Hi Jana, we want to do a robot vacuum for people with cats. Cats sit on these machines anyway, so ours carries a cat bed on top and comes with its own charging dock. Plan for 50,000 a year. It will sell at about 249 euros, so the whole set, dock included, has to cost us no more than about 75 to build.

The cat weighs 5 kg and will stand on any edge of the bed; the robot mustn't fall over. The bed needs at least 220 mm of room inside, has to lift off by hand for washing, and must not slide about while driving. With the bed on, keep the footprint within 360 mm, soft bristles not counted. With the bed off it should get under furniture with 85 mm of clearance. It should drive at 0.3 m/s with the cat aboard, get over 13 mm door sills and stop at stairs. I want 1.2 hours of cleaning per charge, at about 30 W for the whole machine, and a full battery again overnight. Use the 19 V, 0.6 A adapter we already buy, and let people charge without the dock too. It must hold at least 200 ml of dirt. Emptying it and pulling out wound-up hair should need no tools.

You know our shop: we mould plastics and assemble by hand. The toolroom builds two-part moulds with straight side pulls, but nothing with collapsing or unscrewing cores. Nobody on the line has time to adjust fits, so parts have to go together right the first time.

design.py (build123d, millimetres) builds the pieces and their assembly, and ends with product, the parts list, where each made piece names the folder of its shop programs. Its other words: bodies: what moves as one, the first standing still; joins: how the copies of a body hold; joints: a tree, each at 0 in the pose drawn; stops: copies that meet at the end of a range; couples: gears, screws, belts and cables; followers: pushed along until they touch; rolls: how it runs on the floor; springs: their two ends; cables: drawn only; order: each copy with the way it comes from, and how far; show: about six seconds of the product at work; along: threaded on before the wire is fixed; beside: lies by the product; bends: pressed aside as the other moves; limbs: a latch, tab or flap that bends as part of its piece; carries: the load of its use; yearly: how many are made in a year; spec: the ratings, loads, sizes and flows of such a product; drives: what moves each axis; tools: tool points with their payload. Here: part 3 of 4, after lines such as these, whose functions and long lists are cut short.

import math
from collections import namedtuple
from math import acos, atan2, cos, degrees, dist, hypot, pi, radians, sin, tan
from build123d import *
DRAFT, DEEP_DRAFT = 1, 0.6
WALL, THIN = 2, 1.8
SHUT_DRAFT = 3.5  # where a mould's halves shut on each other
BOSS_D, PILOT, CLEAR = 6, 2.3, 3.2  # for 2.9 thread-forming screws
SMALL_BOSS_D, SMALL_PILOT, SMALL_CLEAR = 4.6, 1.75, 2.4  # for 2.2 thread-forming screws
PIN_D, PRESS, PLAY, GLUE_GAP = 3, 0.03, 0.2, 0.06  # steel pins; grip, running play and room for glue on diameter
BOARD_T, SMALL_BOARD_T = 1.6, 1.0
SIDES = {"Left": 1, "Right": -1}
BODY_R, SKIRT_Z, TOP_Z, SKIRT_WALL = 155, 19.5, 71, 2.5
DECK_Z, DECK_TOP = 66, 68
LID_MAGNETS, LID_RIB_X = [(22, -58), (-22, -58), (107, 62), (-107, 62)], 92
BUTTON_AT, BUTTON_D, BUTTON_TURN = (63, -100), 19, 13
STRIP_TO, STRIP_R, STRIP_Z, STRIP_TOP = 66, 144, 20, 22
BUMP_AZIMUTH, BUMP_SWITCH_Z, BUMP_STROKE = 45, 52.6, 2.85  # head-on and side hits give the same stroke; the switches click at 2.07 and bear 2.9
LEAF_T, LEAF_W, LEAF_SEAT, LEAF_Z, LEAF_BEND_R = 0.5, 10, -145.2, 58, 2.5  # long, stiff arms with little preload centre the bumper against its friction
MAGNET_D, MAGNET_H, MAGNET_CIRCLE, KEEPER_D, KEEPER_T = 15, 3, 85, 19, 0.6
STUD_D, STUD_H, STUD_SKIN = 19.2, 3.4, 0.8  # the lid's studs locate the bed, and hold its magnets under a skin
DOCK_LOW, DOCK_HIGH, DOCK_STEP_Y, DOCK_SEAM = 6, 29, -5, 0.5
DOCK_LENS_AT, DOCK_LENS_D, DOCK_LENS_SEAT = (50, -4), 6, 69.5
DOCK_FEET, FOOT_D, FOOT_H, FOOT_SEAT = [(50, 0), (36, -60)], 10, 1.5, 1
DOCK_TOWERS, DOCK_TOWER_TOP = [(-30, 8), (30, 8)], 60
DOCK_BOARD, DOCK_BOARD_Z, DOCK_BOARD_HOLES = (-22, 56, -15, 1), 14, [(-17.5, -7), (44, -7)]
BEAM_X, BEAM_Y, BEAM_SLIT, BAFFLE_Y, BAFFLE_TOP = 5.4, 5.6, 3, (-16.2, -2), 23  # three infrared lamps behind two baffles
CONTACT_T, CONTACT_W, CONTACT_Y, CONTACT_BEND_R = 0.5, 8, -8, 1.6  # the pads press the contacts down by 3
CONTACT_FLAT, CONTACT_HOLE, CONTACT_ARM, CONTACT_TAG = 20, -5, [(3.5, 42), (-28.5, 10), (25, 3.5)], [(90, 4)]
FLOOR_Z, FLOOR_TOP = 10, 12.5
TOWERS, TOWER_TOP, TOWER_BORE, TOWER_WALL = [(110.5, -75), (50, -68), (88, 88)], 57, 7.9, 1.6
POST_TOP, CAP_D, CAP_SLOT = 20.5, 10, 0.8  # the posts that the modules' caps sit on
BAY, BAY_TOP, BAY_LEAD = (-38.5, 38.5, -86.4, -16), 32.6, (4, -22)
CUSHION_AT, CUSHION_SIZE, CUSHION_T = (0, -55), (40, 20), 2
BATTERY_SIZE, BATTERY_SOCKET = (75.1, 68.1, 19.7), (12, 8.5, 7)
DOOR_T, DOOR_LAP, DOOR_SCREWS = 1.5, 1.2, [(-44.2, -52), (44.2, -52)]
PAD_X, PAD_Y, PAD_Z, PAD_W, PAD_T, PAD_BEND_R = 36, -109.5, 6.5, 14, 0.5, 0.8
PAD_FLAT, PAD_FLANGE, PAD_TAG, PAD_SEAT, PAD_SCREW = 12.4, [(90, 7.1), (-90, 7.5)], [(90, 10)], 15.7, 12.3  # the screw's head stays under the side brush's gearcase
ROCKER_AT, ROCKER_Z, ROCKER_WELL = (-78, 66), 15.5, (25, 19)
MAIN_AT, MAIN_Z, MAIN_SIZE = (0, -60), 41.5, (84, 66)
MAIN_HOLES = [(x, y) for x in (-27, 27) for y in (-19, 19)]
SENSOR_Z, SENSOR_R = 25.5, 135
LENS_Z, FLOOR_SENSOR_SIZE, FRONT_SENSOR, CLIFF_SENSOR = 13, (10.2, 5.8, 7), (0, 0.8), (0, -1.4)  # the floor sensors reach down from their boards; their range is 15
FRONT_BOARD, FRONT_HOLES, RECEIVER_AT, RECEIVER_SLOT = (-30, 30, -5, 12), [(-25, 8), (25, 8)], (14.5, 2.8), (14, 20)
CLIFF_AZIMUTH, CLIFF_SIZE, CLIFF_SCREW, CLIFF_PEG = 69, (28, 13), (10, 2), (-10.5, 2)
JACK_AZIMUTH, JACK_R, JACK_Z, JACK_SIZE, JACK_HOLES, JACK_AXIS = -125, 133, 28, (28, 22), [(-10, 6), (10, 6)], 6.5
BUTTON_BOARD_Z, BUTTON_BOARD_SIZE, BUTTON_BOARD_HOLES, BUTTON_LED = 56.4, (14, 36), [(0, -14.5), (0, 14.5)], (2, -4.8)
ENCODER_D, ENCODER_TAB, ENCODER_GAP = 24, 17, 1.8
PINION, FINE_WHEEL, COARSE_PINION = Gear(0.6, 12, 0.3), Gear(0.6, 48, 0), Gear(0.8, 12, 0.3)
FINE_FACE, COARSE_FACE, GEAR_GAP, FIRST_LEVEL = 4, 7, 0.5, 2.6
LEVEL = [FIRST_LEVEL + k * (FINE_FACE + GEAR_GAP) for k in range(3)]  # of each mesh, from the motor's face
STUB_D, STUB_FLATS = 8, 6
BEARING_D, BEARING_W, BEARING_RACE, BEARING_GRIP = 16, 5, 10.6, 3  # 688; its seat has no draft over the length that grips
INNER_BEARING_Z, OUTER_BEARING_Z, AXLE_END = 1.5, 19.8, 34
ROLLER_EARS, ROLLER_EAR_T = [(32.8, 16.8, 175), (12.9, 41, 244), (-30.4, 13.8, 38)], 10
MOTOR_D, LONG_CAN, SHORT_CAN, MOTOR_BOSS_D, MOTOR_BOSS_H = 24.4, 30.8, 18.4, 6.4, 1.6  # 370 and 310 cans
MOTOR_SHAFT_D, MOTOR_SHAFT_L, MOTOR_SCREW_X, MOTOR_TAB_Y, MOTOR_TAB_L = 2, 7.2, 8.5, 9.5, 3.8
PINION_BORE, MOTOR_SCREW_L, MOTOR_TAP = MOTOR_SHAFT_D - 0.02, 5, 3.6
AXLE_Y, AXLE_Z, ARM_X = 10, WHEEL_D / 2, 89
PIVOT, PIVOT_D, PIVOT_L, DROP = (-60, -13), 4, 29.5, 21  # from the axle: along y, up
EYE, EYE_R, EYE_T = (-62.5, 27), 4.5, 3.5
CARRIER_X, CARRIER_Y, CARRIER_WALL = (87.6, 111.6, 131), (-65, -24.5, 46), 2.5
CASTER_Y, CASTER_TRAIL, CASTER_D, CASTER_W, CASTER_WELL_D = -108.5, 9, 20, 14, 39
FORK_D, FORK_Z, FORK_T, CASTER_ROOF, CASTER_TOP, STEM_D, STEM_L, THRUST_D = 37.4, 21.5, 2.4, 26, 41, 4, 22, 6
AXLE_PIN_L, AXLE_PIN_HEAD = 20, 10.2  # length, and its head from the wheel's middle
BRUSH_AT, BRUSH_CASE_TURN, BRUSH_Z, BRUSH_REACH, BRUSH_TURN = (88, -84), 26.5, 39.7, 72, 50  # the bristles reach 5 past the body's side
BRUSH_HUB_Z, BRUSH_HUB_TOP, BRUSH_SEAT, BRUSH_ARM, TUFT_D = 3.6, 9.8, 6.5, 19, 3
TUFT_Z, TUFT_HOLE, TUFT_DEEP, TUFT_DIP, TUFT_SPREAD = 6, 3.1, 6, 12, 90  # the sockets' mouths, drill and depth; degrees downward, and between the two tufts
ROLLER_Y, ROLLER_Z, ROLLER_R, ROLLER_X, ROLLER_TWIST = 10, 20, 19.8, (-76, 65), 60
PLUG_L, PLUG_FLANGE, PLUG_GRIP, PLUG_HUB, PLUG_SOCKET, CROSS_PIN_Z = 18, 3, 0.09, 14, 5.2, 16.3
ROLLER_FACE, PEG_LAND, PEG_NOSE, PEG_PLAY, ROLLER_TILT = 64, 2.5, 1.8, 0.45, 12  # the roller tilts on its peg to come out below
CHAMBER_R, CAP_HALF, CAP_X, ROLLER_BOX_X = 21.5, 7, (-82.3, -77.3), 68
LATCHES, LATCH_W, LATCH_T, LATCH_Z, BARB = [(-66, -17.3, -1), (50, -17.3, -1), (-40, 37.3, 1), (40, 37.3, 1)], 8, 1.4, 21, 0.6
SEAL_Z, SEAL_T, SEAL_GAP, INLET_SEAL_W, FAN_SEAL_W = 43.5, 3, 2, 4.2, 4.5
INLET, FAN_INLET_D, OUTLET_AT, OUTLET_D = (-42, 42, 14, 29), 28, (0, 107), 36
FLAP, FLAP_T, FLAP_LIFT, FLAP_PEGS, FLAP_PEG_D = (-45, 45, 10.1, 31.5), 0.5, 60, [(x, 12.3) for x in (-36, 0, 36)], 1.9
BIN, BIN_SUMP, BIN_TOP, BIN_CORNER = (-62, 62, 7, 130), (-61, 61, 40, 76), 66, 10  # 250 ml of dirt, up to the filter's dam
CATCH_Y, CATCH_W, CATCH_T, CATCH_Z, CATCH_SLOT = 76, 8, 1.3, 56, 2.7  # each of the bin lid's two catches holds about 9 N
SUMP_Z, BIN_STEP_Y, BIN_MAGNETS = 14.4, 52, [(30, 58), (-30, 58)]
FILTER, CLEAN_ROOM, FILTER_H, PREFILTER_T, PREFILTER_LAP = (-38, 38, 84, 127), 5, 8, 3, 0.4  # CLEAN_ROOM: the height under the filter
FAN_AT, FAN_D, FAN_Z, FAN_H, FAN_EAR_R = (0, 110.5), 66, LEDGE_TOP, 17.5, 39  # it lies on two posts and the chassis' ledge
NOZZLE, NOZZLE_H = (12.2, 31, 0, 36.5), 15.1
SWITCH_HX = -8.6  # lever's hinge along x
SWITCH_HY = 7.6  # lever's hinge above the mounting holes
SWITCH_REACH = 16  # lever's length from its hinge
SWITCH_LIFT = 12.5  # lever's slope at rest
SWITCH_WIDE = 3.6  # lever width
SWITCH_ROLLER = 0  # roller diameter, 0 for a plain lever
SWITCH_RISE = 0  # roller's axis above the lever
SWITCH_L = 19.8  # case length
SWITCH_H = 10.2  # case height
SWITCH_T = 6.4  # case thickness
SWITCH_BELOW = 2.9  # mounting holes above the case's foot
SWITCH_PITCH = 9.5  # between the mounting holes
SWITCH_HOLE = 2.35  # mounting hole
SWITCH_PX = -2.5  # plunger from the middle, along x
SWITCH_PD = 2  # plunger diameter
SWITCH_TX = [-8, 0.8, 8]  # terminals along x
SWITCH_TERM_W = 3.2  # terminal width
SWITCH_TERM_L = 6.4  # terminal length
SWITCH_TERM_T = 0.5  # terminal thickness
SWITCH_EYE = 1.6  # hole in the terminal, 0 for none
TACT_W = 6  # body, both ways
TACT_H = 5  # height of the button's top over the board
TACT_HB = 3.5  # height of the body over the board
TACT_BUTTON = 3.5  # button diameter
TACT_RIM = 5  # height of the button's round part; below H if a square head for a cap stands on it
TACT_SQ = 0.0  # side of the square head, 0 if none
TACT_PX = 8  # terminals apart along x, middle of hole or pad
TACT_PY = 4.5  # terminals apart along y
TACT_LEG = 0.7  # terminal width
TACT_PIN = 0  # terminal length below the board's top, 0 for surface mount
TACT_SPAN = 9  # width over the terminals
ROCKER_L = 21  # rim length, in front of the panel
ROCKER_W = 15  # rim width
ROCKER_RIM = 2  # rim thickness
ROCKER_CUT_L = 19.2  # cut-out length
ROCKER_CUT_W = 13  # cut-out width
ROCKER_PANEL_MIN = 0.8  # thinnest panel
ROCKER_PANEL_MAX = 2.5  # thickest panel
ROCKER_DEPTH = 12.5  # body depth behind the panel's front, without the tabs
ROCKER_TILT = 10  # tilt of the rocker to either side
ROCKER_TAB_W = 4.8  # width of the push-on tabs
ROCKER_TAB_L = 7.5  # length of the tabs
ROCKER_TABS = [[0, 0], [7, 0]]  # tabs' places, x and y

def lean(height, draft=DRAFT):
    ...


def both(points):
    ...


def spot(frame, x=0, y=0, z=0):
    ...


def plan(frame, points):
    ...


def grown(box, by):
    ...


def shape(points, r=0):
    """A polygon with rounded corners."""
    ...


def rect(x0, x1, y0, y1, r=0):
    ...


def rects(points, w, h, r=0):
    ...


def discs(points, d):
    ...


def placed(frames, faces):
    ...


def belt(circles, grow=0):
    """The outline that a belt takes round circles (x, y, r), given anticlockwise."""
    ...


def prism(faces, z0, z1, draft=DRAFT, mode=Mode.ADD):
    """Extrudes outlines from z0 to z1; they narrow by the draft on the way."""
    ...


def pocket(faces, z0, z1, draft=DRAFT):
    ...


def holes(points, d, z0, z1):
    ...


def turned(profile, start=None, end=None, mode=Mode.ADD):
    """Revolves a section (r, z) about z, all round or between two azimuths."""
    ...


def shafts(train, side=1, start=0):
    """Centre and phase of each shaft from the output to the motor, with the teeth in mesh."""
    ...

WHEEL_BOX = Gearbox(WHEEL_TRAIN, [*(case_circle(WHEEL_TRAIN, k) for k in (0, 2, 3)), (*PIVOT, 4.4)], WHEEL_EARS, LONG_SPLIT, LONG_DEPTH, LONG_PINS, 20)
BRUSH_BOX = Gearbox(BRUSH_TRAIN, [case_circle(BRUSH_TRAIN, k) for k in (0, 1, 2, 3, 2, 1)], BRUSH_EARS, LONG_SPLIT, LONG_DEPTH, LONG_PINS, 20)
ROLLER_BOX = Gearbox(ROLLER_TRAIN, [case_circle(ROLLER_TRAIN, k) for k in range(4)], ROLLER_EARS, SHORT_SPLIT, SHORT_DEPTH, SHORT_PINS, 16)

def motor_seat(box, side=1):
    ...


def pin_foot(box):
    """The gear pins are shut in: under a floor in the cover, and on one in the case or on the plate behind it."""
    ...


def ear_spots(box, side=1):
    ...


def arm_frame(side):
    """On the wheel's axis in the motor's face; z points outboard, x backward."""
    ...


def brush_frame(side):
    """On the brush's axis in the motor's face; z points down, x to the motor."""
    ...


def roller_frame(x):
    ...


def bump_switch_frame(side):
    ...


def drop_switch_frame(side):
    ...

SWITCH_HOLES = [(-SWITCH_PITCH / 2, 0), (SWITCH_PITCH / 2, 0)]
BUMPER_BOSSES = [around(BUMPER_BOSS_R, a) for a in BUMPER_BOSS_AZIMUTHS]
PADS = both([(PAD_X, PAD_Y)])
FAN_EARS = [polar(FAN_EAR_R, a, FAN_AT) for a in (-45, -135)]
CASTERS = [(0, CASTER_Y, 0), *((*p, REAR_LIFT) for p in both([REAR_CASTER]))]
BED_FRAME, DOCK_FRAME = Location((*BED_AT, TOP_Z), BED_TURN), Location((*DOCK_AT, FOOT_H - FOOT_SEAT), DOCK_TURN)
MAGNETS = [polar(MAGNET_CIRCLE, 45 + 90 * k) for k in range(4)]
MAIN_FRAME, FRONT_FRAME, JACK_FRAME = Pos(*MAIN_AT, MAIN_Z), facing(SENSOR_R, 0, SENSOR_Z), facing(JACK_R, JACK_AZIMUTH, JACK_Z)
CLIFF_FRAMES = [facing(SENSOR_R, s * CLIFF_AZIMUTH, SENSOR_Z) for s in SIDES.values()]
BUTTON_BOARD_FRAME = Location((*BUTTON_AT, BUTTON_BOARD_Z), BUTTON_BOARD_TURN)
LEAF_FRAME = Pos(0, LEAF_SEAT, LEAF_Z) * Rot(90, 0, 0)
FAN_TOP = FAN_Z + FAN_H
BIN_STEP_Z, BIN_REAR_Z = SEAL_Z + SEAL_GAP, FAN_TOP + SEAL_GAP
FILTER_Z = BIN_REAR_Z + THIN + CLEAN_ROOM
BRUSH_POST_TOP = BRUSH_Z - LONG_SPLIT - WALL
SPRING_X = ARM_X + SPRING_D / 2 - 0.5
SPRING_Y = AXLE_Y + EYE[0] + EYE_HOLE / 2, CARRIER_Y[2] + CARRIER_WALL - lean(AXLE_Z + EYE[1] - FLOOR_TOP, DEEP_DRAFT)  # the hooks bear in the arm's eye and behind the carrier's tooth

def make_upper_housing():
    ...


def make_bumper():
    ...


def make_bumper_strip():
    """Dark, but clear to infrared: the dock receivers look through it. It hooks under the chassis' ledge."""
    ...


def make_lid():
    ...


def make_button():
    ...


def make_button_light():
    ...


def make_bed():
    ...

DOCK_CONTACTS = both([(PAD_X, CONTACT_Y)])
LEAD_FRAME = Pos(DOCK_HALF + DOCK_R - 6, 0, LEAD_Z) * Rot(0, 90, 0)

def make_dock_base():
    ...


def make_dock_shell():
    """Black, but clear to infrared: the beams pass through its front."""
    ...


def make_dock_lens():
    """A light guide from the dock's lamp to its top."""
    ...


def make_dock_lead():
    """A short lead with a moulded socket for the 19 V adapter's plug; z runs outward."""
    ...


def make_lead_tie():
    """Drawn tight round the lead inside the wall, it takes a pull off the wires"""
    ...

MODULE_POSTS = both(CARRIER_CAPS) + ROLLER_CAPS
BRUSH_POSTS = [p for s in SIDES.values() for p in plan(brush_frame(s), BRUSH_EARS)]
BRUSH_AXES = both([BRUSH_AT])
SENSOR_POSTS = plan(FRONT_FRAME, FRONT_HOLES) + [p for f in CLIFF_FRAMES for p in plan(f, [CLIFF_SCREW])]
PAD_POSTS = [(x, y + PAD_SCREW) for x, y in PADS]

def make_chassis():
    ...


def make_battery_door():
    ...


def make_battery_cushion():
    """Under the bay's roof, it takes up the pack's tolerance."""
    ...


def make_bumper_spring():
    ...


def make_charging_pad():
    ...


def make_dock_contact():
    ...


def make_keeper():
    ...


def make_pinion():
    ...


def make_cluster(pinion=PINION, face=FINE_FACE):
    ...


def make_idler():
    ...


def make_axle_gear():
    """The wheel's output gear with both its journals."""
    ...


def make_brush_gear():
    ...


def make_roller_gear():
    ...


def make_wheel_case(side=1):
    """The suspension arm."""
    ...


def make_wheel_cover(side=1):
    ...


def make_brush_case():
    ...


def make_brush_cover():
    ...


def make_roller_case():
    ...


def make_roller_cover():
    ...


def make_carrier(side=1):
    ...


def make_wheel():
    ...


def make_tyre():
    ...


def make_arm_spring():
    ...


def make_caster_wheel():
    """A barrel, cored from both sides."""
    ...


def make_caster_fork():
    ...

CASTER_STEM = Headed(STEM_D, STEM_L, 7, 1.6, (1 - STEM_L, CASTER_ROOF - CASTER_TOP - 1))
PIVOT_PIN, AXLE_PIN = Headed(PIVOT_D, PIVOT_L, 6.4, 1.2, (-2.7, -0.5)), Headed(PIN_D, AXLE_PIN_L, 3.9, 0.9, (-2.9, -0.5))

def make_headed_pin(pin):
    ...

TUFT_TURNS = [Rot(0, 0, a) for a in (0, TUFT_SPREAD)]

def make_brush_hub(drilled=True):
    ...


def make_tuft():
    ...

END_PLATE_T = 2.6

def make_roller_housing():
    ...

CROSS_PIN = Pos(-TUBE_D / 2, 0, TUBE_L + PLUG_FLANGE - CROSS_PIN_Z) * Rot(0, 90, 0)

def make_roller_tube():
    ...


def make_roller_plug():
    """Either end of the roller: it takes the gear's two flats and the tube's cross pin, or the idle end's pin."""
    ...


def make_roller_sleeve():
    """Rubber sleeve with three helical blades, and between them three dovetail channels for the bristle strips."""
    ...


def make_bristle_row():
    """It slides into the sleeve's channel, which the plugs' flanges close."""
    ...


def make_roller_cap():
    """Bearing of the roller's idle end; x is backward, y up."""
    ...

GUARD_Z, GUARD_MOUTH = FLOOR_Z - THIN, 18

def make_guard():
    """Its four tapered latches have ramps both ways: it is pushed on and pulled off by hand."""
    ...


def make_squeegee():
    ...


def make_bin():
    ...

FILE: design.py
def make_bin_lid():
    """Its two catches let it sit only one way round. Their barbs have ramps both ways: it is pushed on and pulled off by hand."""
    back, root = BIN[1] + CATCH_SLOT, lean(BIN_TOP - CATCH_Z, SHUT_DRAFT)
    hook = [(-CATCH_T - root, BIN_TOP), (-root, BIN_TOP), (0, CATCH_Z), (BARB, CATCH_Z - BARB), (BARB, CATCH_Z - 1.1), (-0.1, CATCH_Z - 3.5), (0.25 - CATCH_T, CATCH_Z - 3.5)]
    with BuildPart() as lid:
        extrude([Plane.XZ.offset(-CATCH_Y) * f for s in SIDES.values() for f in shape([(s * (back + u), z) for u, z in hook])], CATCH_W, both=True)
        prism(rects([(0, CATCH_Y)], 2 * back + 6, CATCH_W), BIN_TOP, CATCH_Z - 4, mode=Mode.INTERSECT)
        prism(rect(*BIN, BIN_CORNER) + rects([(0, CATCH_Y)], 2 * (back - root), CATCH_W), BIN_TOP, DECK_TOP - 0.05, 0)
        prism(rect(*grown(BIN, -THIN - 0.15), BIN_CORNER - THIN), BIN_TOP, BIN_TOP - 3)
        pocket(rect(*grown(BIN, -THIN - 1.5), BIN_CORNER - THIN - 1.5), BIN_TOP - 3, BIN_TOP, 0)
        prism(rects(both([(20, (FILTER[2] + FILTER[3]) / 2)]), 1.3, 34), BIN_TOP, FILTER_Z + FILTER_H + PREFILTER_T - 0.9)  # hold the filters down
    return lid.part


def make_inlet_flap():
    """About 30 Pa of suction lift it; with the fan off it shuts the bin's inlet."""
    with BuildPart() as flap:
        prism(rect(*FLAP, 1), 0, FLAP_T, 0)
        holes(FLAP_PEGS, FLAP_PEG_D - 0.1, 0, FLAP_T)
    return flap.part


def make_inlet_seal():
    """Both seals are of a very soft foam: squeezed by a third they push with about 9 N, against 28 N of the bin's magnets."""
    with BuildPart() as seal:
        prism(rect(*grown(INLET, INLET_SEAL_W), 5), 0, SEAL_T, 0)
        pocket(rect(*INLET, 3), 0, SEAL_T, 0)
    return seal.part


def make_fan_seal():
    with BuildPart() as seal:
        turned(rect(OUTLET_D / 2, OUTLET_D / 2 + FAN_SEAL_W, 0, SEAL_T))
    return seal.part


def make_prefilter():
    """A little larger than its well, so that no air passes the filter's edge."""
    with BuildPart() as foam:
        prism(rect(*grown(FILTER, PREFILTER_LAP), 1.5), 0, PREFILTER_T, 0)
    return foam.part


def make_filter():
    x0, x1, y0, y1 = grown(FILTER, -0.2)
    with BuildPart() as pleats:
        prism(rect(x0, x1, y0, y1, 1.5), 0, FILTER_H, 0)
        pocket(rects([(k * 3.4, (y0 + y1) / 2) for k in range(-10, 11)], 1.7, y1 - y0 - 4), FILTER_H, 1, 0)
    return pleats.part


def make_fan_housing():
    """Bought blower: scroll, guarded inlet, outlet, two ears and the motor's cup with its driver."""
    lugs, (x0, x1, y0, y1) = [(x - FAN_AT[0], y - FAN_AT[1]) for x, y in FAN_EARS], NOZZLE
    with BuildPart() as fan:
        turned([(0, FAN_Z - 10), (15, FAN_Z - 10), (16, FAN_Z), (FAN_D / 2, FAN_Z), (FAN_D / 2, FAN_TOP - 4), (FAN_D / 2 - 4, FAN_TOP), (0, FAN_TOP)])
        prism(rect(*NOZZLE), FAN_Z, FAN_Z + NOZZLE_H, 0)
        prism([f for lug in lugs for f in belt([(0, 0, 4), (*lug, 4)])], FAN_Z, FAN_Z + WALL, 0)
        holes([(0, 0)], FAN_D - 3, FAN_Z + 1.5, FAN_TOP - 4)
        holes([(0, 0)], FAN_D - 12, FAN_Z + 1.5, FAN_TOP - 1.5)
        holes([(0, 0)], FAN_INLET_D, FAN_Z + 1.5, FAN_TOP)
        prism(placed([Rot(0, 0, 60 * k) for k in range(3)], rects([(0, 0)], FAN_INLET_D + 2, 1.2)), FAN_TOP - 1.5, FAN_TOP, 0)  # spokes keep fingers and paws off the impeller
        pocket(rect(x0 + 1.4, x1 - 1.4, y0, y1 + 1), FAN_Z + 1.5, FAN_Z + NOZZLE_H - 1.5, 0)
        holes([(0, 0)], 3.05, FAN_Z - 8, FAN_Z + 2)
        holes(lugs, CLEAR, FAN_Z, FAN_Z + WALL)
    return fan.part


def make_fan_impeller():
    with BuildPart() as impeller:
        turned([(0, FAN_Z - 7.9), (1.5, FAN_Z - 7.9), (1.5, FAN_Z + 1.6), (5, FAN_Z + 1.6), (5, FAN_Z + 2.5), (25, FAN_Z + 2.5), (25, FAN_Z + 3.7), (8, FAN_Z + 3.7), (3, FAN_Z + 9), (0, FAN_Z + 9)])
        prism(placed([Rot(0, 0, 40 * k) * Pos(11, 0) * Rot(0, 0, -50) for k in range(9)], rect(0, 16, -0.5, 0.5)), FAN_Z + 3.7, FAN_TOP - 3, 0)
    return impeller.part


# ==== Circuit boards, bare

def board(outline, t, *drills):
    with BuildPart() as bare:
        prism(outline, 0, t, 0)
        for points, d in drills:
            holes(points, d, 0, t)
    return bare.part


FRONT_NOTCH_D = CASTER_WELL_D + 2 * WALL + 1.6


def main_outline():
    return rects([(0, 0)], *MAIN_SIZE, 3)


def front_outline():
    return [rect(*FRONT_BOARD, 2)[0] - discs([(0, SENSOR_R + CASTER_Y)], FRONT_NOTCH_D)[0]]


def cliff_outline():
    return rects([(0, 0.5)], *CLIFF_SIZE, 2)


def jack_outline():
    return rects([(0, 0)], *JACK_SIZE, 2)


def button_outline():
    return rects([(0, 0)], *BUTTON_BOARD_SIZE, 3)

def dock_board_outline():
    """It reaches back between the towers for the infrared lamps, and is notched ahead of them for the baffles."""
    x0, x1, y0, y1 = DOCK_BOARD
    notch, behind = BEAM_X + 3, BAFFLE_Y[1] + 0.5
    return shape([(x0, y0), (-notch, y0), (-notch, behind), (notch, behind), (notch, y0), (x1, y0), (x1, y1), (-x0, y1), (-x0, -y0), (x0, -y0)], 3)


def encoder_outline():
    return belt([(0, 0, ENCODER_D / 2), (ENCODER_TAB - 2, -5.2, 2), (ENCODER_TAB - 2, 5.2, 2)])


MOTOR_TABS = [(0, -MOTOR_TAB_Y), (0, MOTOR_TAB_Y)]


def make_main_board():
    return board(main_outline(), BOARD_T, (MAIN_HOLES, CLEAR))


def make_front_board():
    return board(front_outline(), SMALL_BOARD_T, (FRONT_HOLES, SMALL_CLEAR))


def make_cliff_board():
    return board(cliff_outline(), SMALL_BOARD_T, ([CLIFF_SCREW], SMALL_CLEAR), ([CLIFF_PEG], 2))


def make_jack_board():
    return board(jack_outline(), BOARD_T, (JACK_HOLES, SMALL_CLEAR))


def make_button_board():
    return board(button_outline(), BOARD_T, (BUTTON_BOARD_HOLES, SMALL_CLEAR))


def make_dock_board():
    return board(dock_board_outline(), BOARD_T, (DOCK_BOARD_HOLES, SMALL_CLEAR))


def make_encoder_board():
    return board(encoder_outline(), SMALL_BOARD_T, ([(0, 0)], 3), (MOTOR_TABS, 2))


# ==== Bought parts

def make_screw(d, length):
    """Thread-forming pan head screw."""
    head, high = 1.9 * d, 0.83 * d
    with BuildPart() as screw:
        turned([(0, -length), (0.1 * d, -length), (d / 2, 0.8 * d - length), (d / 2, 0), (head / 2, 0), (head / 2, 0.58 * high), (0.33 * head, high), (0, high)])
        pocket(rects([(0, 0)], d, 0.22 * d) + rects([(0, 0)], 0.22 * d, d), high, 0.45 * high, 0)
    return screw.part


def make_motor_screw():
    with BuildPart() as screw:
        turned([(0, -MOTOR_SCREW_L), (1.15, -MOTOR_SCREW_L), (1.5, 0.36 - MOTOR_SCREW_L), (1.5, 0), (2.8, 0), (2.8, 1.1), (1.6, 2.4), (0, 2.4)])
        pocket(rects([(0, 0)], 3, 0.7) + rects([(0, 0)], 0.7, 3), 2.4, 1, 0)
    return screw.part


def make_pin(d, length):
    with BuildPart() as pin:
        prism(discs([(0, 0)], d), 0, length, 0)
        chamfer(pin.edges().filter_by(GeomType.CIRCLE), d / 10)
    return pin.part


def make_ring(bore_d, d, high):
    with BuildPart() as ring:
        turned(rect(bore_d / 2, d / 2, 0, high))
    return ring.part


def make_magnet():
    with BuildPart() as magnet:
        prism(discs([(0, 0)], MAGNET_D), 0, MAGNET_H, 0)
        chamfer(magnet.edges().filter_by(GeomType.CIRCLE), 0.2)
    return magnet.part


def make_foot():
    with BuildPart() as foot:
        turned([(0, 0), (FOOT_D / 2, 0), (FOOT_D / 2 - 0.8, -FOOT_H), (0, -FOOT_H)])
    return foot.part


def make_floor_sensor():
    """A reflex sensor with long leads, on a spacer under its board;"""
    w, length, high = FLOOR_SENSOR_SIZE
    face = LENS_Z - SENSOR_Z
    with BuildPart() as sensor:
        prism(rects([(0, 0)], w - 1, length - 1, 0.5), 0, face + high, 0)
        prism(rects([(0, 0)], w, length, 0.5), face + high, face + 1, 0)
        prism(discs(both([(2.3, 0)]), 3), face + 1, face, 20)
    return sensor.part


def make_motor(can=LONG_CAN):
    with BuildPart() as motor:
        boss, r = MOTOR_BOSS_D / 2, MOTOR_D / 2
        turned([(0, MOTOR_BOSS_H), (boss, MOTOR_BOSS_H), (boss, 0), (r - 0.8, 0), (r, -0.8), (r, 2 - can), (r - 0.5, 2 - can), (r - 0.5, -can), (boss, -can), (boss, -can - MOTOR_BOSS_H), (0, -can - MOTOR_BOSS_H)])
        prism(rects(MOTOR_TABS, 1.9, 0.4), -can, -can - MOTOR_TAB_L, 0)
        holes([(0, 0)], MOTOR_SHAFT_D + 0.04, MOTOR_BOSS_H, -can - MOTOR_BOSS_H)
        holes(both([(MOTOR_SCREW_X, 0)]), 3, 0, -MOTOR_TAP)
    return motor.part


ENCODER_Z = -LONG_CAN - ENCODER_GAP
ENCODER_MAGNET_Z = ENCODER_Z - SMALL_BOARD_T - 2.2


def make_rotor(tail):
    with BuildPart() as rotor:
        prism(discs([(0, 0)], MOTOR_SHAFT_D), tail, MOTOR_SHAFT_L, 0)
        chamfer(rotor.edges().filter_by(GeomType.CIRCLE), 0.2)
    return rotor.part


def make_battery():
    """Four 18650 cells side by side in a sleeve, with their protection board and a socket, which is unplugged once the pack is drawn out."""
    w, length, high = BATTERY_SIZE
    with BuildPart() as pack:
        extrude([Plane.XZ * f for f in rect(-w / 2, w / 2, 0, high, 9)], length / 2, both=True)
        fillet(pack.faces().filter_by(Axis.Y).edges(), 2)
        prism(rects([(BAY_LEAD[0], BAY_LEAD[1] - (BAY[2] + BAY[3]) / 2)], *BATTERY_SOCKET[:2], 0.5), high, high + BATTERY_SOCKET[2], 0)
    return pack.part


def make_switch_case():
    top = SWITCH_H - SWITCH_BELOW
    with BuildPart() as case:
        with Locations((0, top - SWITCH_H / 2, SWITCH_T / 2)):
            Box(SWITCH_L, SWITCH_H, SWITCH_T)
        chamfer(case.edges().filter_by(Axis.Z), 0.4)
        with Locations((-SWITCH_PITCH / 2, 0, SWITCH_T / 2), (SWITCH_PITCH / 2, 0, SWITCH_T / 2)):
            Cylinder(SWITCH_HOLE / 2, SWITCH_T, mode=Mode.SUBTRACT)
        with Locations((SWITCH_PX, top - 1.4, SWITCH_T / 2)):
            Box(SWITCH_PD + 0.9, 2.8, SWITCH_PD + 0.1, mode=Mode.SUBTRACT)  # the plunger's guide
        with Locations((SWITCH_HX, SWITCH_HY, SWITCH_T / 2)):
            Cylinder(0.65, SWITCH_WIDE + 0.2, mode=Mode.SUBTRACT)  # groove for the lever's hinge
        with BuildSketch(Plane.XY.offset(SWITCH_T - 1.2)):
            with Locations((0, top - SWITCH_H / 2)):
                Rectangle(SWITCH_L, SWITCH_H)
                Rectangle(SWITCH_L - 0.4, SWITCH_H - 0.4, mode=Mode.SUBTRACT)
        extrude(amount=0.15, mode=Mode.SUBTRACT)  # joint of case and cover
    return case.part


def make_switch_lever():
    under = (SWITCH_PX - SWITCH_HX) * math.tan(math.radians(SWITCH_LIFT)) + SWITCH_HY  # the lever's height over the plunger
    foot = SWITCH_H - SWITCH_BELOW - 1
    with BuildPart() as lever:
        with Locations(Location((SWITCH_HX, SWITCH_HY, SWITCH_T / 2), (0, 0, SWITCH_LIFT))):
            Cylinder(0.6, SWITCH_WIDE)  # rolled end, the hinge
            with Locations((SWITCH_REACH / 2, 0, 0)):
                Box(SWITCH_REACH, 0.3, SWITCH_WIDE)
            if SWITCH_ROLLER:
                with Locations((SWITCH_REACH, SWITCH_RISE / 2 + 0.3, SWITCH_WIDE / 2 - 0.15), (SWITCH_REACH, SWITCH_RISE / 2 + 0.3, 0.15 - SWITCH_WIDE / 2)):
                    Box(2, SWITCH_RISE + 0.9, 0.3)  # ears
                with Locations((SWITCH_REACH, SWITCH_RISE, 0)):
                    Cylinder(SWITCH_ROLLER / 2, SWITCH_WIDE - 0.6)
                    Cylinder(0.6, SWITCH_WIDE + 0.4)
        with Locations(Location((SWITCH_PX, (under - 0.1 + foot) / 2, SWITCH_T / 2), (90, 0, 0))):
            Cylinder(SWITCH_PD / 2, under - 0.1 - foot)  # the plunger, which follows the lever
    return lever.part


def make_switch_terminals():
    with BuildPart() as tabs:
        with Locations(*[(x, -SWITCH_BELOW - SWITCH_TERM_L / 2, SWITCH_T / 2) for x in SWITCH_TX]):
            Box(SWITCH_TERM_T, SWITCH_TERM_L, SWITCH_TERM_W)
        if SWITCH_EYE:
            with Locations(*[Location((x, -SWITCH_BELOW - SWITCH_TERM_L + 2.2, SWITCH_T / 2), (0, 90, 0)) for x in SWITCH_TX]):
                Cylinder(SWITCH_EYE / 2, 2, mode=Mode.SUBTRACT)
    return tabs.part


def make_tact_body():
    side, pin = TACT_W / 2, TACT_PX / 2
    leg = [(side - 0.3, 1), (side - 0.3, 1.3), (side + 0.7, 1.3), (side + 0.7, 0.3), (TACT_SPAN / 2, 0.3), (TACT_SPAN / 2, 0), (side + 0.4, 0), (side + 0.4, 1)]
    if TACT_PIN:  # kinked, so that it holds in the board until it is soldered
        leg = [(side - 0.3, 1), (side - 0.3, 1.3), (pin + 0.15, 1.3), (pin + 0.15, 0), (TACT_SPAN / 2, -1), (pin + 0.15, -2), (pin + 0.1, -TACT_PIN),
               (pin - 0.1, -TACT_PIN), (pin - 0.15, -2), (TACT_SPAN / 2 - 0.3, -1), (pin - 0.15, 0), (pin - 0.15, 1)]
    with BuildPart() as body:
        with Locations((0, 0, (TACT_HB - 0.4) / 2)):
            Box(TACT_W, TACT_W, TACT_HB - 0.4)
        with Locations((0, 0, TACT_HB - 0.2)):
            Box(TACT_W - 0.3, TACT_W - 0.3, 0.4)  # the steel cover
        with Locations(*[(s * 0.38 * TACT_W, t * 0.38 * TACT_W, TACT_HB + 0.1) for s in (-1, 1) for t in (-1, 1)]):
            Cylinder(0.07 * TACT_W, 0.2)  # the pegs that rivet it on
        with Locations((0, 0, TACT_HB)):
            Cylinder(TACT_BUTTON / 2 + 0.1, 2.6, mode=Mode.SUBTRACT)
        for y in (-TACT_PY / 2, TACT_PY / 2):
            with BuildSketch(Plane.XZ.offset(y)):
                with BuildLine():
                    Polyline(*leg, close=True)
                make_face()
                mirror(about=Plane.YZ)
            extrude(amount=TACT_LEG / 2, both=True)
    return body.part


def make_tact_button():
    with BuildPart() as button:
        with Locations((0, 0, TACT_HB - 0.8)):
            Cylinder(TACT_BUTTON / 2, TACT_RIM - TACT_HB + 0.8, align=(Align.CENTER, Align.CENTER, Align.MIN))
        chamfer(button.faces().sort_by(Axis.Z)[-1].edges(), 0.15)
        if TACT_SQ:
            with Locations((0, 0, (TACT_RIM + TACT_H) / 2)):
                Box(TACT_SQ, TACT_SQ, TACT_H - TACT_RIM)  # a cap presses onto it
    return button.part


def make_rocker_housing():
    with BuildPart() as housing:
        with Locations((0, 0, ROCKER_RIM / 2)):
            Box(ROCKER_L, ROCKER_W, ROCKER_RIM)
        fillet(housing.edges().filter_by(Axis.Z), 1)
        chamfer(housing.faces().sort_by(Axis.Z)[-1].edges(), 0.5)
        with Locations((0, 0, -ROCKER_DEPTH / 2)):
            Box(ROCKER_CUT_L - 0.3, ROCKER_CUT_W - 0.3, ROCKER_DEPTH)
        with BuildSketch(Plane.XZ):  # snap wedges at both ends; their slopes take every panel thickness
            end = ROCKER_CUT_L / 2 - 0.2
            Polygon((end, -ROCKER_PANEL_MIN), (end + 0.75, -ROCKER_PANEL_MAX - 0.4), (end, -ROCKER_DEPTH * 0.65), align=None)
            mirror(about=Plane.YZ)
        extrude(amount=ROCKER_CUT_W * 0.22, both=True)
        with Locations((0, 0, -2.5 - ROCKER_L / 10)):  # well for the rocker
            Box(ROCKER_CUT_L - 2.3, ROCKER_CUT_W - 1.7, ROCKER_L, align=(Align.CENTER, Align.CENTER, Align.MIN), mode=Mode.SUBTRACT)
        with Locations(Location((0, 0, ROCKER_RIM / 2), (90, 0, 0))):
            Cylinder(0.65, ROCKER_CUT_W - 0.8, mode=Mode.SUBTRACT)  # the rocker's pivots snap in here
        with Locations(*[(x, y, -ROCKER_DEPTH - ROCKER_TAB_L / 2) for x, y in ROCKER_TABS]):
            Box(0.8, ROCKER_TAB_W, ROCKER_TAB_L)
        with Locations(*[Location((x, y, -ROCKER_DEPTH - ROCKER_TAB_L * 0.6), (0, 90, 0)) for x, y in ROCKER_TABS]):
            Cylinder(ROCKER_TAB_W / 7, 2, mode=Mode.SUBTRACT)
    return housing.part


def make_rocker_rocker():
    r, slope = ROCKER_CUT_L / 2 - 1.3, math.tan(math.radians(ROCKER_TILT))
    top = ROCKER_RIM / 2 + 0.3  # height of the V's bottom above the pivot
    with BuildPart() as level:
        with BuildSketch(Plane.XZ):
            Circle(r)
            Polygon((0, top), (r, top + r * slope), (r, -2), (-r, -2), (-r, top + r * slope), align=None, mode=Mode.INTERSECT)
        extrude(amount=ROCKER_CUT_W / 2 - 1, both=True)
        with Locations(Location((0, 0, 0), (90, 0, 0))):
            Cylinder(0.6, ROCKER_CUT_W - 0.9)
        with BuildSketch(Plane(Location((0.55 * r, 0, top + 0.55 * r * slope), (0, -ROCKER_TILT, 0)))):
            Rectangle(r * 0.4, 0.6)  # I: on
        extrude(amount=-0.2, mode=Mode.SUBTRACT)
        with BuildSketch(Plane(Location((-0.55 * r, 0, top + 0.55 * r * slope), (0, ROCKER_TILT, 0)))):
            Circle(r * 0.2)  # O: off
            Circle(r * 0.2 - 0.5, mode=Mode.SUBTRACT)
        extrude(amount=-0.2, mode=Mode.SUBTRACT)
    with BuildPart() as rocker:
        with Locations(Location((0, 0, ROCKER_RIM / 2), (0, -ROCKER_TILT, 0))):
            add(level.part)
    return rocker.part


# ==== Where the copies stand; of a pair, the first is on the left

UNDER = Rot(180, 0, 0)
ARMS, BRUSHES = [arm_frame(s) for s in SIDES.values()], [brush_frame(s) for s in SIDES.values()]
ROLLER_BOX_FRAME = roller_frame(ROLLER_BOX_X)


def gear_frames(frame, box, side=1, start=0):
    return [frame * Location((u, w, 0), phase) for u, w, phase in shafts(box.train, side, start)]


# The five gearboxes: two wheels, two side brushes, the roller.
BOXES = [*((f, WHEEL_BOX, s) for f, s in zip(ARMS, SIDES.values())), *((f, BRUSH_BOX, 1) for f in BRUSHES), (ROLLER_BOX_FRAME, ROLLER_BOX, 1)]
HUB_TURNS = [90 + s * BRUSH_TURN - TUFT_SPREAD / 2 for s in SIDES.values()]
STARTS = [0, 0, *(s * BRUSH_CASE_TURN - turn for s, turn in zip(SIDES.values(), HUB_TURNS)), 0]
TRAINS = [gear_frames(*box, start) for box, start in zip(BOXES, STARTS)]
MOTORS = [frame * motor_seat(box, side) for frame, box, side in BOXES]
ENCODERS = [m * Pos(0, 0, ENCODER_Z) * UNDER for m in MOTORS[:2]]
HUBS = [Location((*at, 0), turn) for at, turn in zip(BRUSH_AXES, HUB_TURNS)]
SWITCHES = [drop_switch_frame(s) for s in SIDES.values()] + [bump_switch_frame(s) for s in SIDES.values()]
CASTER_FRAMES = [Pos(at) for at in CASTERS]
BARRELS = [f * Pos(0, CASTER_TRAIL, CASTER_D / 2) * Rot(0, 90, 0) for f in CASTER_FRAMES]
FLOOR_SENSORS = [FRONT_FRAME * Pos(FRONT_SENSOR), *(f * Pos(CLIFF_SENSOR) for f in CLIFF_FRAMES)]
BUTTON_FRAME, TACT_FRAME = Location((*BUTTON_AT, 0), BUTTON_TURN), BUTTON_BOARD_FRAME * Pos(0, 0, BOARD_T)
ROCKER_FRAME = Pos(*ROCKER_AT, ROCKER_Z) * UNDER
ROCKER_PIVOT = ROCKER_FRAME * Pos(0, 0, ROCKER_RIM / 2)
SLEEVE_FRAME = roller_frame(ROLLER_X[0] + PLUG_FLANGE)
AXLE_PINS = [*(f * Pos(0, 0, AXLE_PIN_HEAD) for f in BARRELS), roller_frame(ROLLER_X[0] + PLUG_HUB + 0.2)]
PAD_FRAMES = [Location((*p, PAD_Z), 90) for p in PADS]
CONTACT_FRAMES = [DOCK_FRAME * Location((x, y + CONTACT_HOLE, DOCK_LOW), -90) for x, y in DOCK_CONTACTS]
BATTERY_FRAME = Pos(0, (BAY[2] + BAY[3]) / 2, FLOOR_Z + DOOR_T)
SQUEEGEE_FRAME = Pos(sum(ROLLER_X) / 2, ROLLER_Y + GUARD_MOUTH + 0.2, GUARD_Z) * Rot(90 + DRAFT, 0, 0)
SPRING_Z = AXLE_Z + EYE[1]


def on(frame, points, z, turn=Rot(0, 0, 0)):
    return [frame * Pos(*p[:2], z) * turn for p in points]


HERE = Pos(0, 0, 0)

if __name__ == "__main__":
    screw, long_screw, case_screw = make_screw(2.9, 9.5), make_screw(2.9, 13), make_screw(2.9, 16)
    short_screw, small_screw, switch_screw = make_screw(2.2, 5), make_screw(2.2, 6.5), make_screw(2.2, 13)
    motor_screw, pin, short_pin = make_motor_screw(), make_pin(PIN_D, WHEEL_BOX.pin_length), make_pin(PIN_D, ROLLER_BOX.pin_length)
    pivot_pin, axle_pin = make_headed_pin(PIVOT_PIN), make_headed_pin(AXLE_PIN)
    motor, short_motor, pinion = make_motor(), make_motor(SHORT_CAN), make_pinion()
    wheel_rotor, brush_rotor = make_rotor(ENCODER_MAGNET_Z - 2.5), make_rotor(-SHORT_CAN - MOTOR_BOSS_H)
    fine_cluster, coarse_cluster = make_cluster(), make_cluster(COARSE_PINION, COARSE_FACE)
    axle_gear, brush_gear, wheel, tyre, spring = make_axle_gear(), make_brush_gear(), make_wheel(), make_tyre(), make_arm_spring()
    outer_ring, inner_ring = make_ring(BEARING_RACE + 0.1, BEARING_D, BEARING_W), make_ring(STUB_D, BEARING_RACE, BEARING_W)
    bearings = [f * Pos(0, 0, z) for f in ARMS for z in (INNER_BEARING_Z, OUTER_BEARING_Z)]
    encoder_board, encoder_magnet = make_encoder_board(), make_ring(MOTOR_SHAFT_D - 0.02, 14, 2.5)
    brush_case, brush_cover, hub, tuft = make_brush_case(), make_brush_cover(), make_brush_hub(), make_tuft()
    switch_case, switch_lever, switch_terminals = make_switch_case(), make_switch_lever(), make_switch_terminals()
    caster_fork, caster_stem, caster_wheel = make_caster_fork(), make_headed_pin(CASTER_STEM), make_caster_wheel()
    plug, bristles, cliff_board, pad, contact = make_roller_plug(), make_bristle_row(), make_cliff_board(), make_charging_pad(), make_dock_contact()
    magnet, keeper, foot, floor_sensor = make_magnet(), make_keeper(), make_foot(), make_floor_sensor()
    assembly = Compound(children=[
        HERE * make_chassis(),  # Chassis-1
        HERE * make_upper_housing(),  # Upper housing-1
        HERE * make_lid(),  # Lid-1
        BED_FRAME * make_bed(),  # Bed-1
        *[f * magnet for f in on(BED_FRAME, MAGNETS, STUD_H - STUD_SKIN - MAGNET_H)],  # Bed magnet
        *[f * magnet for f in on(HERE, LID_MAGNETS, TOP_Z - WALL - MAGNET_H) + on(HERE, BIN_MAGNETS, SUMP_Z - MAGNET_H)],  # Catch magnet
        *[f * keeper for f in on(BED_FRAME, MAGNETS, STUD_H) + on(HERE, LID_MAGNETS, TOP_Z - WALL) + on(HERE, BIN_MAGNETS, SUMP_Z)],  # Keeper
        *[f * screw for f in on(HERE, both(TOWERS), TOWER_TOP - WALL, UNDER)],  # Housing screw
        HERE * make_bumper(),  # Bumper-1
        HERE * make_bumper_strip(),  # Bumper strip-1
        *[f * small_screw for f in on(HERE, BUMPER_BOSSES, STRIP_Z, UNDER)],  # Strip screw
        LEAF_FRAME * make_bumper_spring(),  # Bumper spring-1
        LEAF_FRAME * Pos(0, 0, LEAF_T) * short_screw,  # Spring screw-1
        *[f * switch_case for f in SWITCHES],  # Microswitch
        *[f * switch_lever for f in SWITCHES],  # Microswitch lever
        *[f * switch_terminals for f in SWITCHES],  # Microswitch terminals
        *[Pos(*p, BUMP_SWITCH_Z) * UNDER * switch_screw for f in SWITCHES[2:] for p in plan(f, SWITCH_HOLES)],  # Switch screw
        BUTTON_FRAME * make_button(),  # Button-1
        BUTTON_FRAME * make_button_light(),  # Button light guide-1
        BUTTON_BOARD_FRAME * make_button_board(),  # Button board-1
        TACT_FRAME * make_tact_body(),  # Tact switch-1
        TACT_FRAME * make_tact_button(),  # Tact plunger-1
        *[f * small_screw for f in on(BUTTON_BOARD_FRAME, BUTTON_BOARD_HOLES, 0, UNDER)],  # Button board screw
        HERE * make_carrier(1),  # Left carrier-1
        HERE * make_carrier(-1),  # Right carrier-1
        ARMS[0] * make_wheel_case(1),  # Left arm case-1
        ARMS[1] * make_wheel_case(-1),  # Right arm case-1
        ARMS[0] * make_wheel_cover(1),  # Left arm cover-1
        ARMS[1] * make_wheel_cover(-1),  # Right arm cover-1
        *[f * screw for frame, box, side in BOXES[:2] for f in on(frame, ear_spots(box, side), box.split - WALL, UNDER)],  # Arm screw
        *[f * Pos(PIVOT[0], s * PIVOT[1], CARRIER_X[1] + CARRIER_WALL - ARM_X + 0.2) * pivot_pin for f, _, s in BOXES[:2]],  # Pivot pin
        *[Pos(s * SPRING_X, SPRING_Y[0], SPRING_Z) * Rot(-90, 0, 0) * spring for s in SIDES.values()],  # Arm spring
        *[f * motor for f in MOTORS[:2]],  # Wheel motor
        *[t[-1] * wheel_rotor for t in TRAINS[:2]],  # Wheel rotor
        *[f * encoder_board for f in ENCODERS],  # Encoder board
        *[t[-1] * Pos(0, 0, ENCODER_MAGNET_Z - 2.5) * encoder_magnet for t in TRAINS[:2]],  # Encoder magnet
        *[t[0] * axle_gear for t in TRAINS[:2]],  # Axle gear
        *[f * outer_ring for f in bearings],  # Bearing outer ring
        *[f * inner_ring for f in bearings],  # Bearing inner ring
        *[t[0] * wheel for t in TRAINS[:2]],  # Wheel
        *[t[0] * tyre for t in TRAINS[:2]],  # Tyre
        *[t[0] * Pos(0, 0, AXLE_END + WALL) * screw for t in TRAINS[:2]],  # Wheel screw
        *[f * motor_screw for m in MOTORS for f in on(m, both([(MOTOR_SCREW_X, 0)]), WALL)],  # Motor screw
        *[t[-1] * pinion for t in TRAINS],  # Pinion
        *[t[2] * Pos(0, 0, LEVEL[0]) * fine_cluster for t in TRAINS[:4]],  # Fine cluster gear
        *[f * coarse_cluster for f in [*(t[1] * Pos(0, 0, LEVEL[1]) for t in TRAINS[:4]), TRAINS[4][2] * Pos(0, 0, LEVEL[0])]],  # Coarse cluster gear
        *[f * Pos(0, 0, pin_foot(WHEEL_BOX)) * pin for t in TRAINS[:4] for f in t[1:3]],  # Gear pin
        *[f * brush_case for f in BRUSHES],  # Brush case
        *[f * brush_cover for f in BRUSHES],  # Brush cover
        *[f * long_screw for f in on(HERE, BRUSH_POSTS, BRUSH_POST_TOP + 2 * WALL)],  # Brush case screw
        *[f * short_motor for f in MOTORS[2:4]],  # Brush motor
        *[t[-1] * brush_rotor for t in TRAINS[2:4]],  # Brush rotor
        *[t[0] * brush_gear for t in TRAINS[2:4]],  # Brush gear
        *[f * hub for f in HUBS],  # Brush hub
        *[f * turn * tuft for f in HUBS for turn in TUFT_TURNS],  # Bristle tuft
        *[f * Pos(0, 0, BRUSH_SEAT - 1.5) * UNDER * screw for f in HUBS],  # Brush screw
        HERE * make_roller_housing(),  # Roller housing-1
        ROLLER_BOX_FRAME * make_roller_case(),  # Roller case-1
        ROLLER_BOX_FRAME * make_roller_cover(),  # Roller cover-1
        *[ROLLER_BOX_FRAME * Pos(u, w, lean(ROLLER_Z + w - FLOOR_TOP, DEEP_DRAFT) - END_PLATE_T) * UNDER * case_screw for u, w, _ in ROLLER_EARS],  # Roller case screw
        MOTORS[4] * motor,  # Roller motor-1
        TRAINS[4][-1] * make_rotor(-LONG_CAN - MOTOR_BOSS_H),  # Roller rotor-1
        TRAINS[4][1] * Pos(0, 0, LEVEL[1]) * make_idler(),  # Idler gear-1
        TRAINS[4][0] * make_roller_gear(),  # Roller gear-1
        *[f * Pos(0, 0, pin_foot(ROLLER_BOX)) * short_pin for f in TRAINS[4][1:3]],  # Short gear pin
        SLEEVE_FRAME * make_roller_tube(),  # Roller tube-1
        SLEEVE_FRAME * make_roller_sleeve(),  # Roller sleeve-1
        *[SLEEVE_FRAME * Rot(0, 0, 120 * k) * bristles for k in range(3)],  # Bristle row
        *[f * plug for f in (roller_frame(ROLLER_FACE) * UNDER, roller_frame(ROLLER_X[0]))],  # Roller plug
        SLEEVE_FRAME * CROSS_PIN * pin,  # Cross pin-1
        roller_frame(CAP_X[0]) * make_roller_cap(),  # Roller bearing cap-1
        HERE * make_guard(),  # Roller guard-1
        SQUEEGEE_FRAME * make_squeegee(),  # Squeegee-1
        *[f * screw for f in on(HERE, MODULE_POSTS, POST_TOP + WALL)],  # Module screw
        *[f * caster_fork for f in CASTER_FRAMES],  # Caster fork
        *[f * Pos(0, 0, CASTER_TOP + 0.2) * caster_stem for f in CASTER_FRAMES],  # Caster stem
        *[f * caster_wheel for f in BARRELS],  # Caster wheel
        *[f * axle_pin for f in AXLE_PINS],  # Axle pin
        HERE * make_bin(),  # Bin-1
        HERE * make_bin_lid(),  # Bin lid-1
        Pos(0, 0, BIN_STEP_Z + THIN) * make_inlet_flap(),  # Inlet flap-1
        Pos(0, 0, FILTER_Z) * make_filter(),  # Filter-1
        Pos(0, 0, FILTER_Z + FILTER_H) * make_prefilter(),  # Prefilter-1
        Pos(0, 0, SEAL_Z) * make_inlet_seal(),  # Inlet seal-1
        Pos(*OUTLET_AT, FAN_TOP) * make_fan_seal(),  # Fan seal-1
        Pos(*FAN_AT) * make_fan_housing(),  # Fan housing-1
        Pos(*FAN_AT) * make_fan_impeller(),  # Fan impeller-1
        *[f * screw for f in on(HERE, FAN_EARS, FAN_Z + WALL)],  # Fan screw
        BATTERY_FRAME * make_battery(),  # Battery-1

        Pos(*CUSHION_AT, BAY_TOP - CUSHION_T) * make_battery_cushion(),  # Battery cushion-1
        HERE * make_battery_door(),  # Battery door-1
        *[f * small_screw for f in on(HERE, DOOR_SCREWS, FLOOR_Z, UNDER)],  # Door screw
        MAIN_FRAME * make_main_board(),  # Main board-1
        *[f * screw for f in on(MAIN_FRAME, MAIN_HOLES, BOARD_T)],  # Main board screw
        FRONT_FRAME * make_front_board(),  # Front sensor board-1
        *[f * cliff_board for f in CLIFF_FRAMES],  # Cliff sensor board
        *[f * floor_sensor for f in FLOOR_SENSORS],  # Floor sensor
        *[f * small_screw for f in on(HERE, SENSOR_POSTS, SENSOR_Z + SMALL_BOARD_T)],  # Sensor screw
        JACK_FRAME * make_jack_board(),  # Jack board-1
        *[f * small_screw for f in on(JACK_FRAME, JACK_HOLES, BOARD_T)],  # Jack board screw
        ROCKER_FRAME * make_rocker_housing(),  # Main switch-1
        ROCKER_PIVOT * Rot(0, 2 * ROCKER_TILT, 0) * Pos(0, 0, -ROCKER_RIM / 2) * make_rocker_rocker(),  # Main switch rocker-1
        *[f * pad for f in PAD_FRAMES],  # Charging pad
        *[f * short_screw for f in on(HERE, PAD_POSTS, PAD_SEAT + PAD_T)],  # Pad screw
        DOCK_FRAME * make_dock_base(),  # Dock base-1
        *[f * foot for f in on(DOCK_FRAME, both(DOCK_FEET), FOOT_SEAT)],  # Dock foot
        DOCK_FRAME * make_dock_shell(),  # Dock shell-1
        DOCK_FRAME * Pos(*DOCK_LENS_AT) * make_dock_lens(),  # Dock light guide-1
        DOCK_FRAME * LEAD_FRAME * make_dock_lead(),  # Dock lead-1
        DOCK_FRAME * LEAD_FRAME * make_lead_tie(),  # Lead tie-1
        DOCK_FRAME * Pos(0, 0, DOCK_BOARD_Z) * make_dock_board(),  # Dock board-1
        *[f * contact for f in CONTACT_FRAMES],  # Dock contact
        *[f * short_screw for f in on(DOCK_FRAME, DOCK_CONTACTS, DOCK_LOW + CONTACT_T)],  # Dock contact screw
        *[f * small_screw for f in on(DOCK_FRAME, DOCK_BOARD_HOLES, DOCK_BOARD_Z + BOARD_T)],  # Dock board screw
        *[f * screw for f in on(DOCK_FRAME, DOCK_TOWERS, DOCK_TOWER_TOP - WALL, UNDER)],  # Dock screw
    ])


# ==== The product

def made(material, finish, *names, **more):
    return {n: {"folder": n.lower().replace(" ", "_"), "material": material, "finish": finish, **more} for n in names}


def bought(what, *names, **more):
    return {n: {"bought": what, **more} for n in names}


def motor_unit(name, what, grams):
    taps = [{"male": False, "d": 3, "pitch": 0.5, "from": [x, 0, 0], "to": [x, 0, -MOTOR_TAP]} for x in (-MOTOR_SCREW_X, MOTOR_SCREW_X)]
    return {**bought(what, f"{name} motor", material="steel", finish="zinc steel", grams=grams, threads=taps), **bought(what, f"{name} rotor", material="steel", finish="steel")}


def copies(name, *numbers):
    return [f"{name}-{k}" for k in numbers]


def upto(name, count):
    return copies(name, *range(1, count + 1))


def nth(name, k, each):
    """The k-th set of so many copies."""
    return copies(name, *range((k - 1) * each + 1, k * each + 1))


def microswitch(k):
    return [f"Microswitch{part}-{k}" for part in ("", " lever", " terminals")]


def way(frame, x=0, y=0, z=1):
    return [round(b - a, 6) for a, b in zip(spot(frame), spot(frame, x, y, z))]


def hinge(name, parent, frame, **more):
    return {"name": name, "type": "hinge", "on": parent, "moves": name, "at": spot(frame), "axis": way(frame), **more}


def put(names, direction=(0, 0, 1), travel=90):
    return {"put": [names] if isinstance(names, str) else names, "from": list(direction), "travel": travel}


def group(name, first, *steps):
    return {"group": name, "steps": [{"put": [first] if isinstance(first, str) else first}, *steps]}


MICROSWITCH = "subminiature microswitch with lever, 20 x 10, 5 A, solder"
TACT, ROCKER = "tactile switch 6 x 6 x 5, surface mount, 1.6 N", "rectangular rocker switch 21 x 15, cut-out 19.2 x 13, 1-pole, 10 A"
BLOWER = "brushless DC motor with vacuum blower fan, inlet guard and driver, 14.4 V 20 W, 15000 rpm"
pieces = {
    **made("ABS", "#f1ede6 plastic", "Upper housing", "Lid", "Bumper", "Button"),
    **made("PC-ABS", "#dedcd6 plastic", "Chassis", "Battery door"),
    **made("foam", "#4b4a43 plastic", "Bed"),
    **made("PC", "#232323 plastic", "Bumper strip"),
    **made("PC", "#141414 plastic", "Dock shell"),
    **made("ABS", "#141414 plastic", "Dock base"),
    **made("PC", "clear", "Bin", "Bin lid", "Button light guide", "Dock light guide"),
    **made("ABS", "black plastic", "Left arm case", "Right arm case", "Left arm cover", "Right arm cover"),
    **made("PA6", "black plastic", "Brush case", "Brush cover"),
    **made("acetal (POM)", "black plastic", "Roller case", "Roller cover"),
    **made("ABS", "grey plastic", "Left carrier", "Right carrier", "Wheel", "Roller housing", "Roller guard"),
    **made("acetal (POM)", "white plastic", "Fine cluster gear", "Axle gear", "Brush gear", "Idler gear", "Roller plug", "Roller bearing cap", "Caster wheel"),
    **made("PA6", "#d8c98f plastic", "Coarse cluster gear", "Roller gear"),
    **made("PA6", "dark grey plastic", "Caster fork", "Brush hub"),
    **made("rubber NR", "black rubber", "Tyre", "Squeegee"),
    **made("rubber NR", "black rubber", "Inlet flap", flexible=True),
    **made("rubber NR", "#d9541e plastic", "Roller sleeve"),
    **made("foam", "black rubber", "Inlet seal", "Fan seal", "Prefilter", "Battery cushion"),
    **made("sintered bronze", "bronze", "Pinion"),
    **made("aluminium 6063-T6", "aluminium", "Roller tube"),
    **made("cold-heading steel C10C", "zinc steel", "Caster stem", "Pivot pin", "Axle pin"),
    **made("galvanised steel DX51D", "zinc steel", "Keeper"),
    **made("spring steel", "steel", "Arm spring"),
    **made("stainless spring steel 301", "stainless steel", "Bumper spring", flexible=True),
    **made("brass C260", "gold", "Charging pad"),
    **made("phosphor bronze", "gold", "Dock contact", flexible=True),
    **made("FR4", "green plastic", "Main board", "Front sensor board", "Cliff sensor board", "Encoder board", "Button board", "Jack board", "Dock board"),
    **motor_unit("Wheel", "brushed DC motor 370 with rear shaft, 12 V, 6000 rpm, stall 0.026 N m at 1.6 A", 52),
    **motor_unit("Brush", "brushed DC motor 310, 12 V, 12000 rpm, stall 0.006 N m at 0.7 A", 26),
    **motor_unit("Roller", "brushed DC motor 370, 12 V, 9000 rpm, stall 0.035 N m at 2.8 A", 52),
    **bought(BLOWER, "Fan housing", material="ABS", finish="white plastic", grams=85),
    **bought(BLOWER, "Fan impeller", material="PC", finish="black plastic", grams=25),
    **bought("lithium-ion battery pack 4S1P 18650, 14.4 V 2.6 Ah, with protection board, thermistor and socket", "Battery", material="PVC", finish="blue plastic", grams=195),
    **bought("pleated HEPA filter 76 x 43 x 8", "Filter", material="PP", finish="white plastic", grams=8),
    **bought("push-on plastic-bonded ferrite encoder magnet ring 14 x 2 x 2.5, 12 poles", "Encoder magnet", material="ferrite", finish="dark grey plastic", grams=1.8),
    **bought("nylon bristle tuft 3 x 60", "Bristle tuft", material="PA6", finish="light grey plastic", grams=0.4),
    **bought("nylon bristle strip 9 high, on a dovetail foot 3.2 wide", "Bristle row", material="PA6", finish="black plastic", grams=1.5),
    **bought("DC lead 64 long with moulded line socket to fit the adapter's plug, 19 V 0.6 A", "Dock lead", material="PVC", finish="black rubber", grams=5),
    **bought("nylon cable tie 2.5 x 100, cut off", "Lead tie", material="PA6", finish="white plastic", grams=0.1),
    **bought(MICROSWITCH, "Microswitch", material="pbt", finish="black plastic", grams=1.3),
    **bought(MICROSWITCH, "Microswitch lever", material="stainless steel 301", finish="stainless steel", grams=0.15),
    **bought(MICROSWITCH, "Microswitch terminals", material="brass", finish="silver-plated", grams=0.28),
    **bought(TACT, "Tact switch", material="pa6", finish="black plastic", grams=0.25),
    **bought(TACT, "Tact plunger", material="pom", finish="grey plastic", grams=0.034),
    **bought(ROCKER, "Main switch", material="pa66", finish="black plastic", grams=3),
    **bought(ROCKER, "Main switch rocker", material="pa66", finish="red plastic", grams=1),
    **bought("reflective optical sensor TCRT5000L on a 5.5 spacer", "Floor sensor", material="PC", finish="black plastic", grams=0.5),
    **bought("FOOT 10x1.5", "Dock foot"),
    **bought("BEARING 688", "Bearing outer ring", "Bearing inner ring"),
    **bought("MAGNET 15x3", "Bed magnet", "Catch magnet"),
    **bought("ISO2338 3x20", "Gear pin", "Cross pin"),
    **bought("ISO2338 3x16", "Short gear pin"),
    **bought("ISO7045 M3x5", "Motor screw"),  # with a locking patch
    **bought("TAPPING 2.9x9.5", "Housing screw", "Arm screw", "Wheel screw", "Brush screw", "Module screw", "Fan screw", "Main board screw", "Dock screw"),
    **bought("TAPPING 2.9x13", "Brush case screw"),
    **bought("TAPPING 2.9x16", "Roller case screw"),
    **bought("TAPPING 2.2x5", "Spring screw", "Pad screw", "Dock contact screw"),
    **bought("TAPPING 2.2x6.5", "Strip screw", "Button board screw", "Door screw", "Sensor screw", "Jack board screw", "Dock board screw"),
    **bought("TAPPING 2.2x13", "Switch screw"),
}

UP, DOWN = (0, 0, 1), (0, 0, -1)
bodies, joins, joints, couples, stops, followers, springs, drives, modules = {"body": ["Chassis-1"]}, [], [], [], [], [], [], [], []


def gear_drive(k, name, parent, motor, rotor, gears, pins, case, output, **rating):
    """Bodies, hinges and meshes of the k-th gearbox; gears run from the output to the pinion. Gives the steps that fit its motor."""
    (frame, box, _), names = BOXES[k - 1], [name, f"{name} gear 2", f"{name} gear 1", f"{name} rotor"]
    for body, gear, place in zip(names, gears, TRAINS[k - 1]):
        bodies[body] = [gear]
        joints.append(hinge(body, parent, place))
    bodies[name] += output
    bodies[names[-1]].append(rotor)
    for j, (driven, driver, _) in enumerate(box.train):
        couples.append({"follows": names[j + 1], "drive": names[j], "ratio": -driven.teeth / driver.teeth, "between": [gears[j + 1], gears[j]]})
    joins.extend([[gears[-1], rotor, "press"], *([p, case, "press"] for p in pins)])
    drives.append({"joint": name, "by": [motor, rotor], "brake": False, **rating})
    return [put([motor, rotor], way(frame, z=-1), 30), put(nth("Motor screw", k, 2), way(frame), 30), put(gears[-1], way(frame), 30), put(pins, way(frame), 30)]
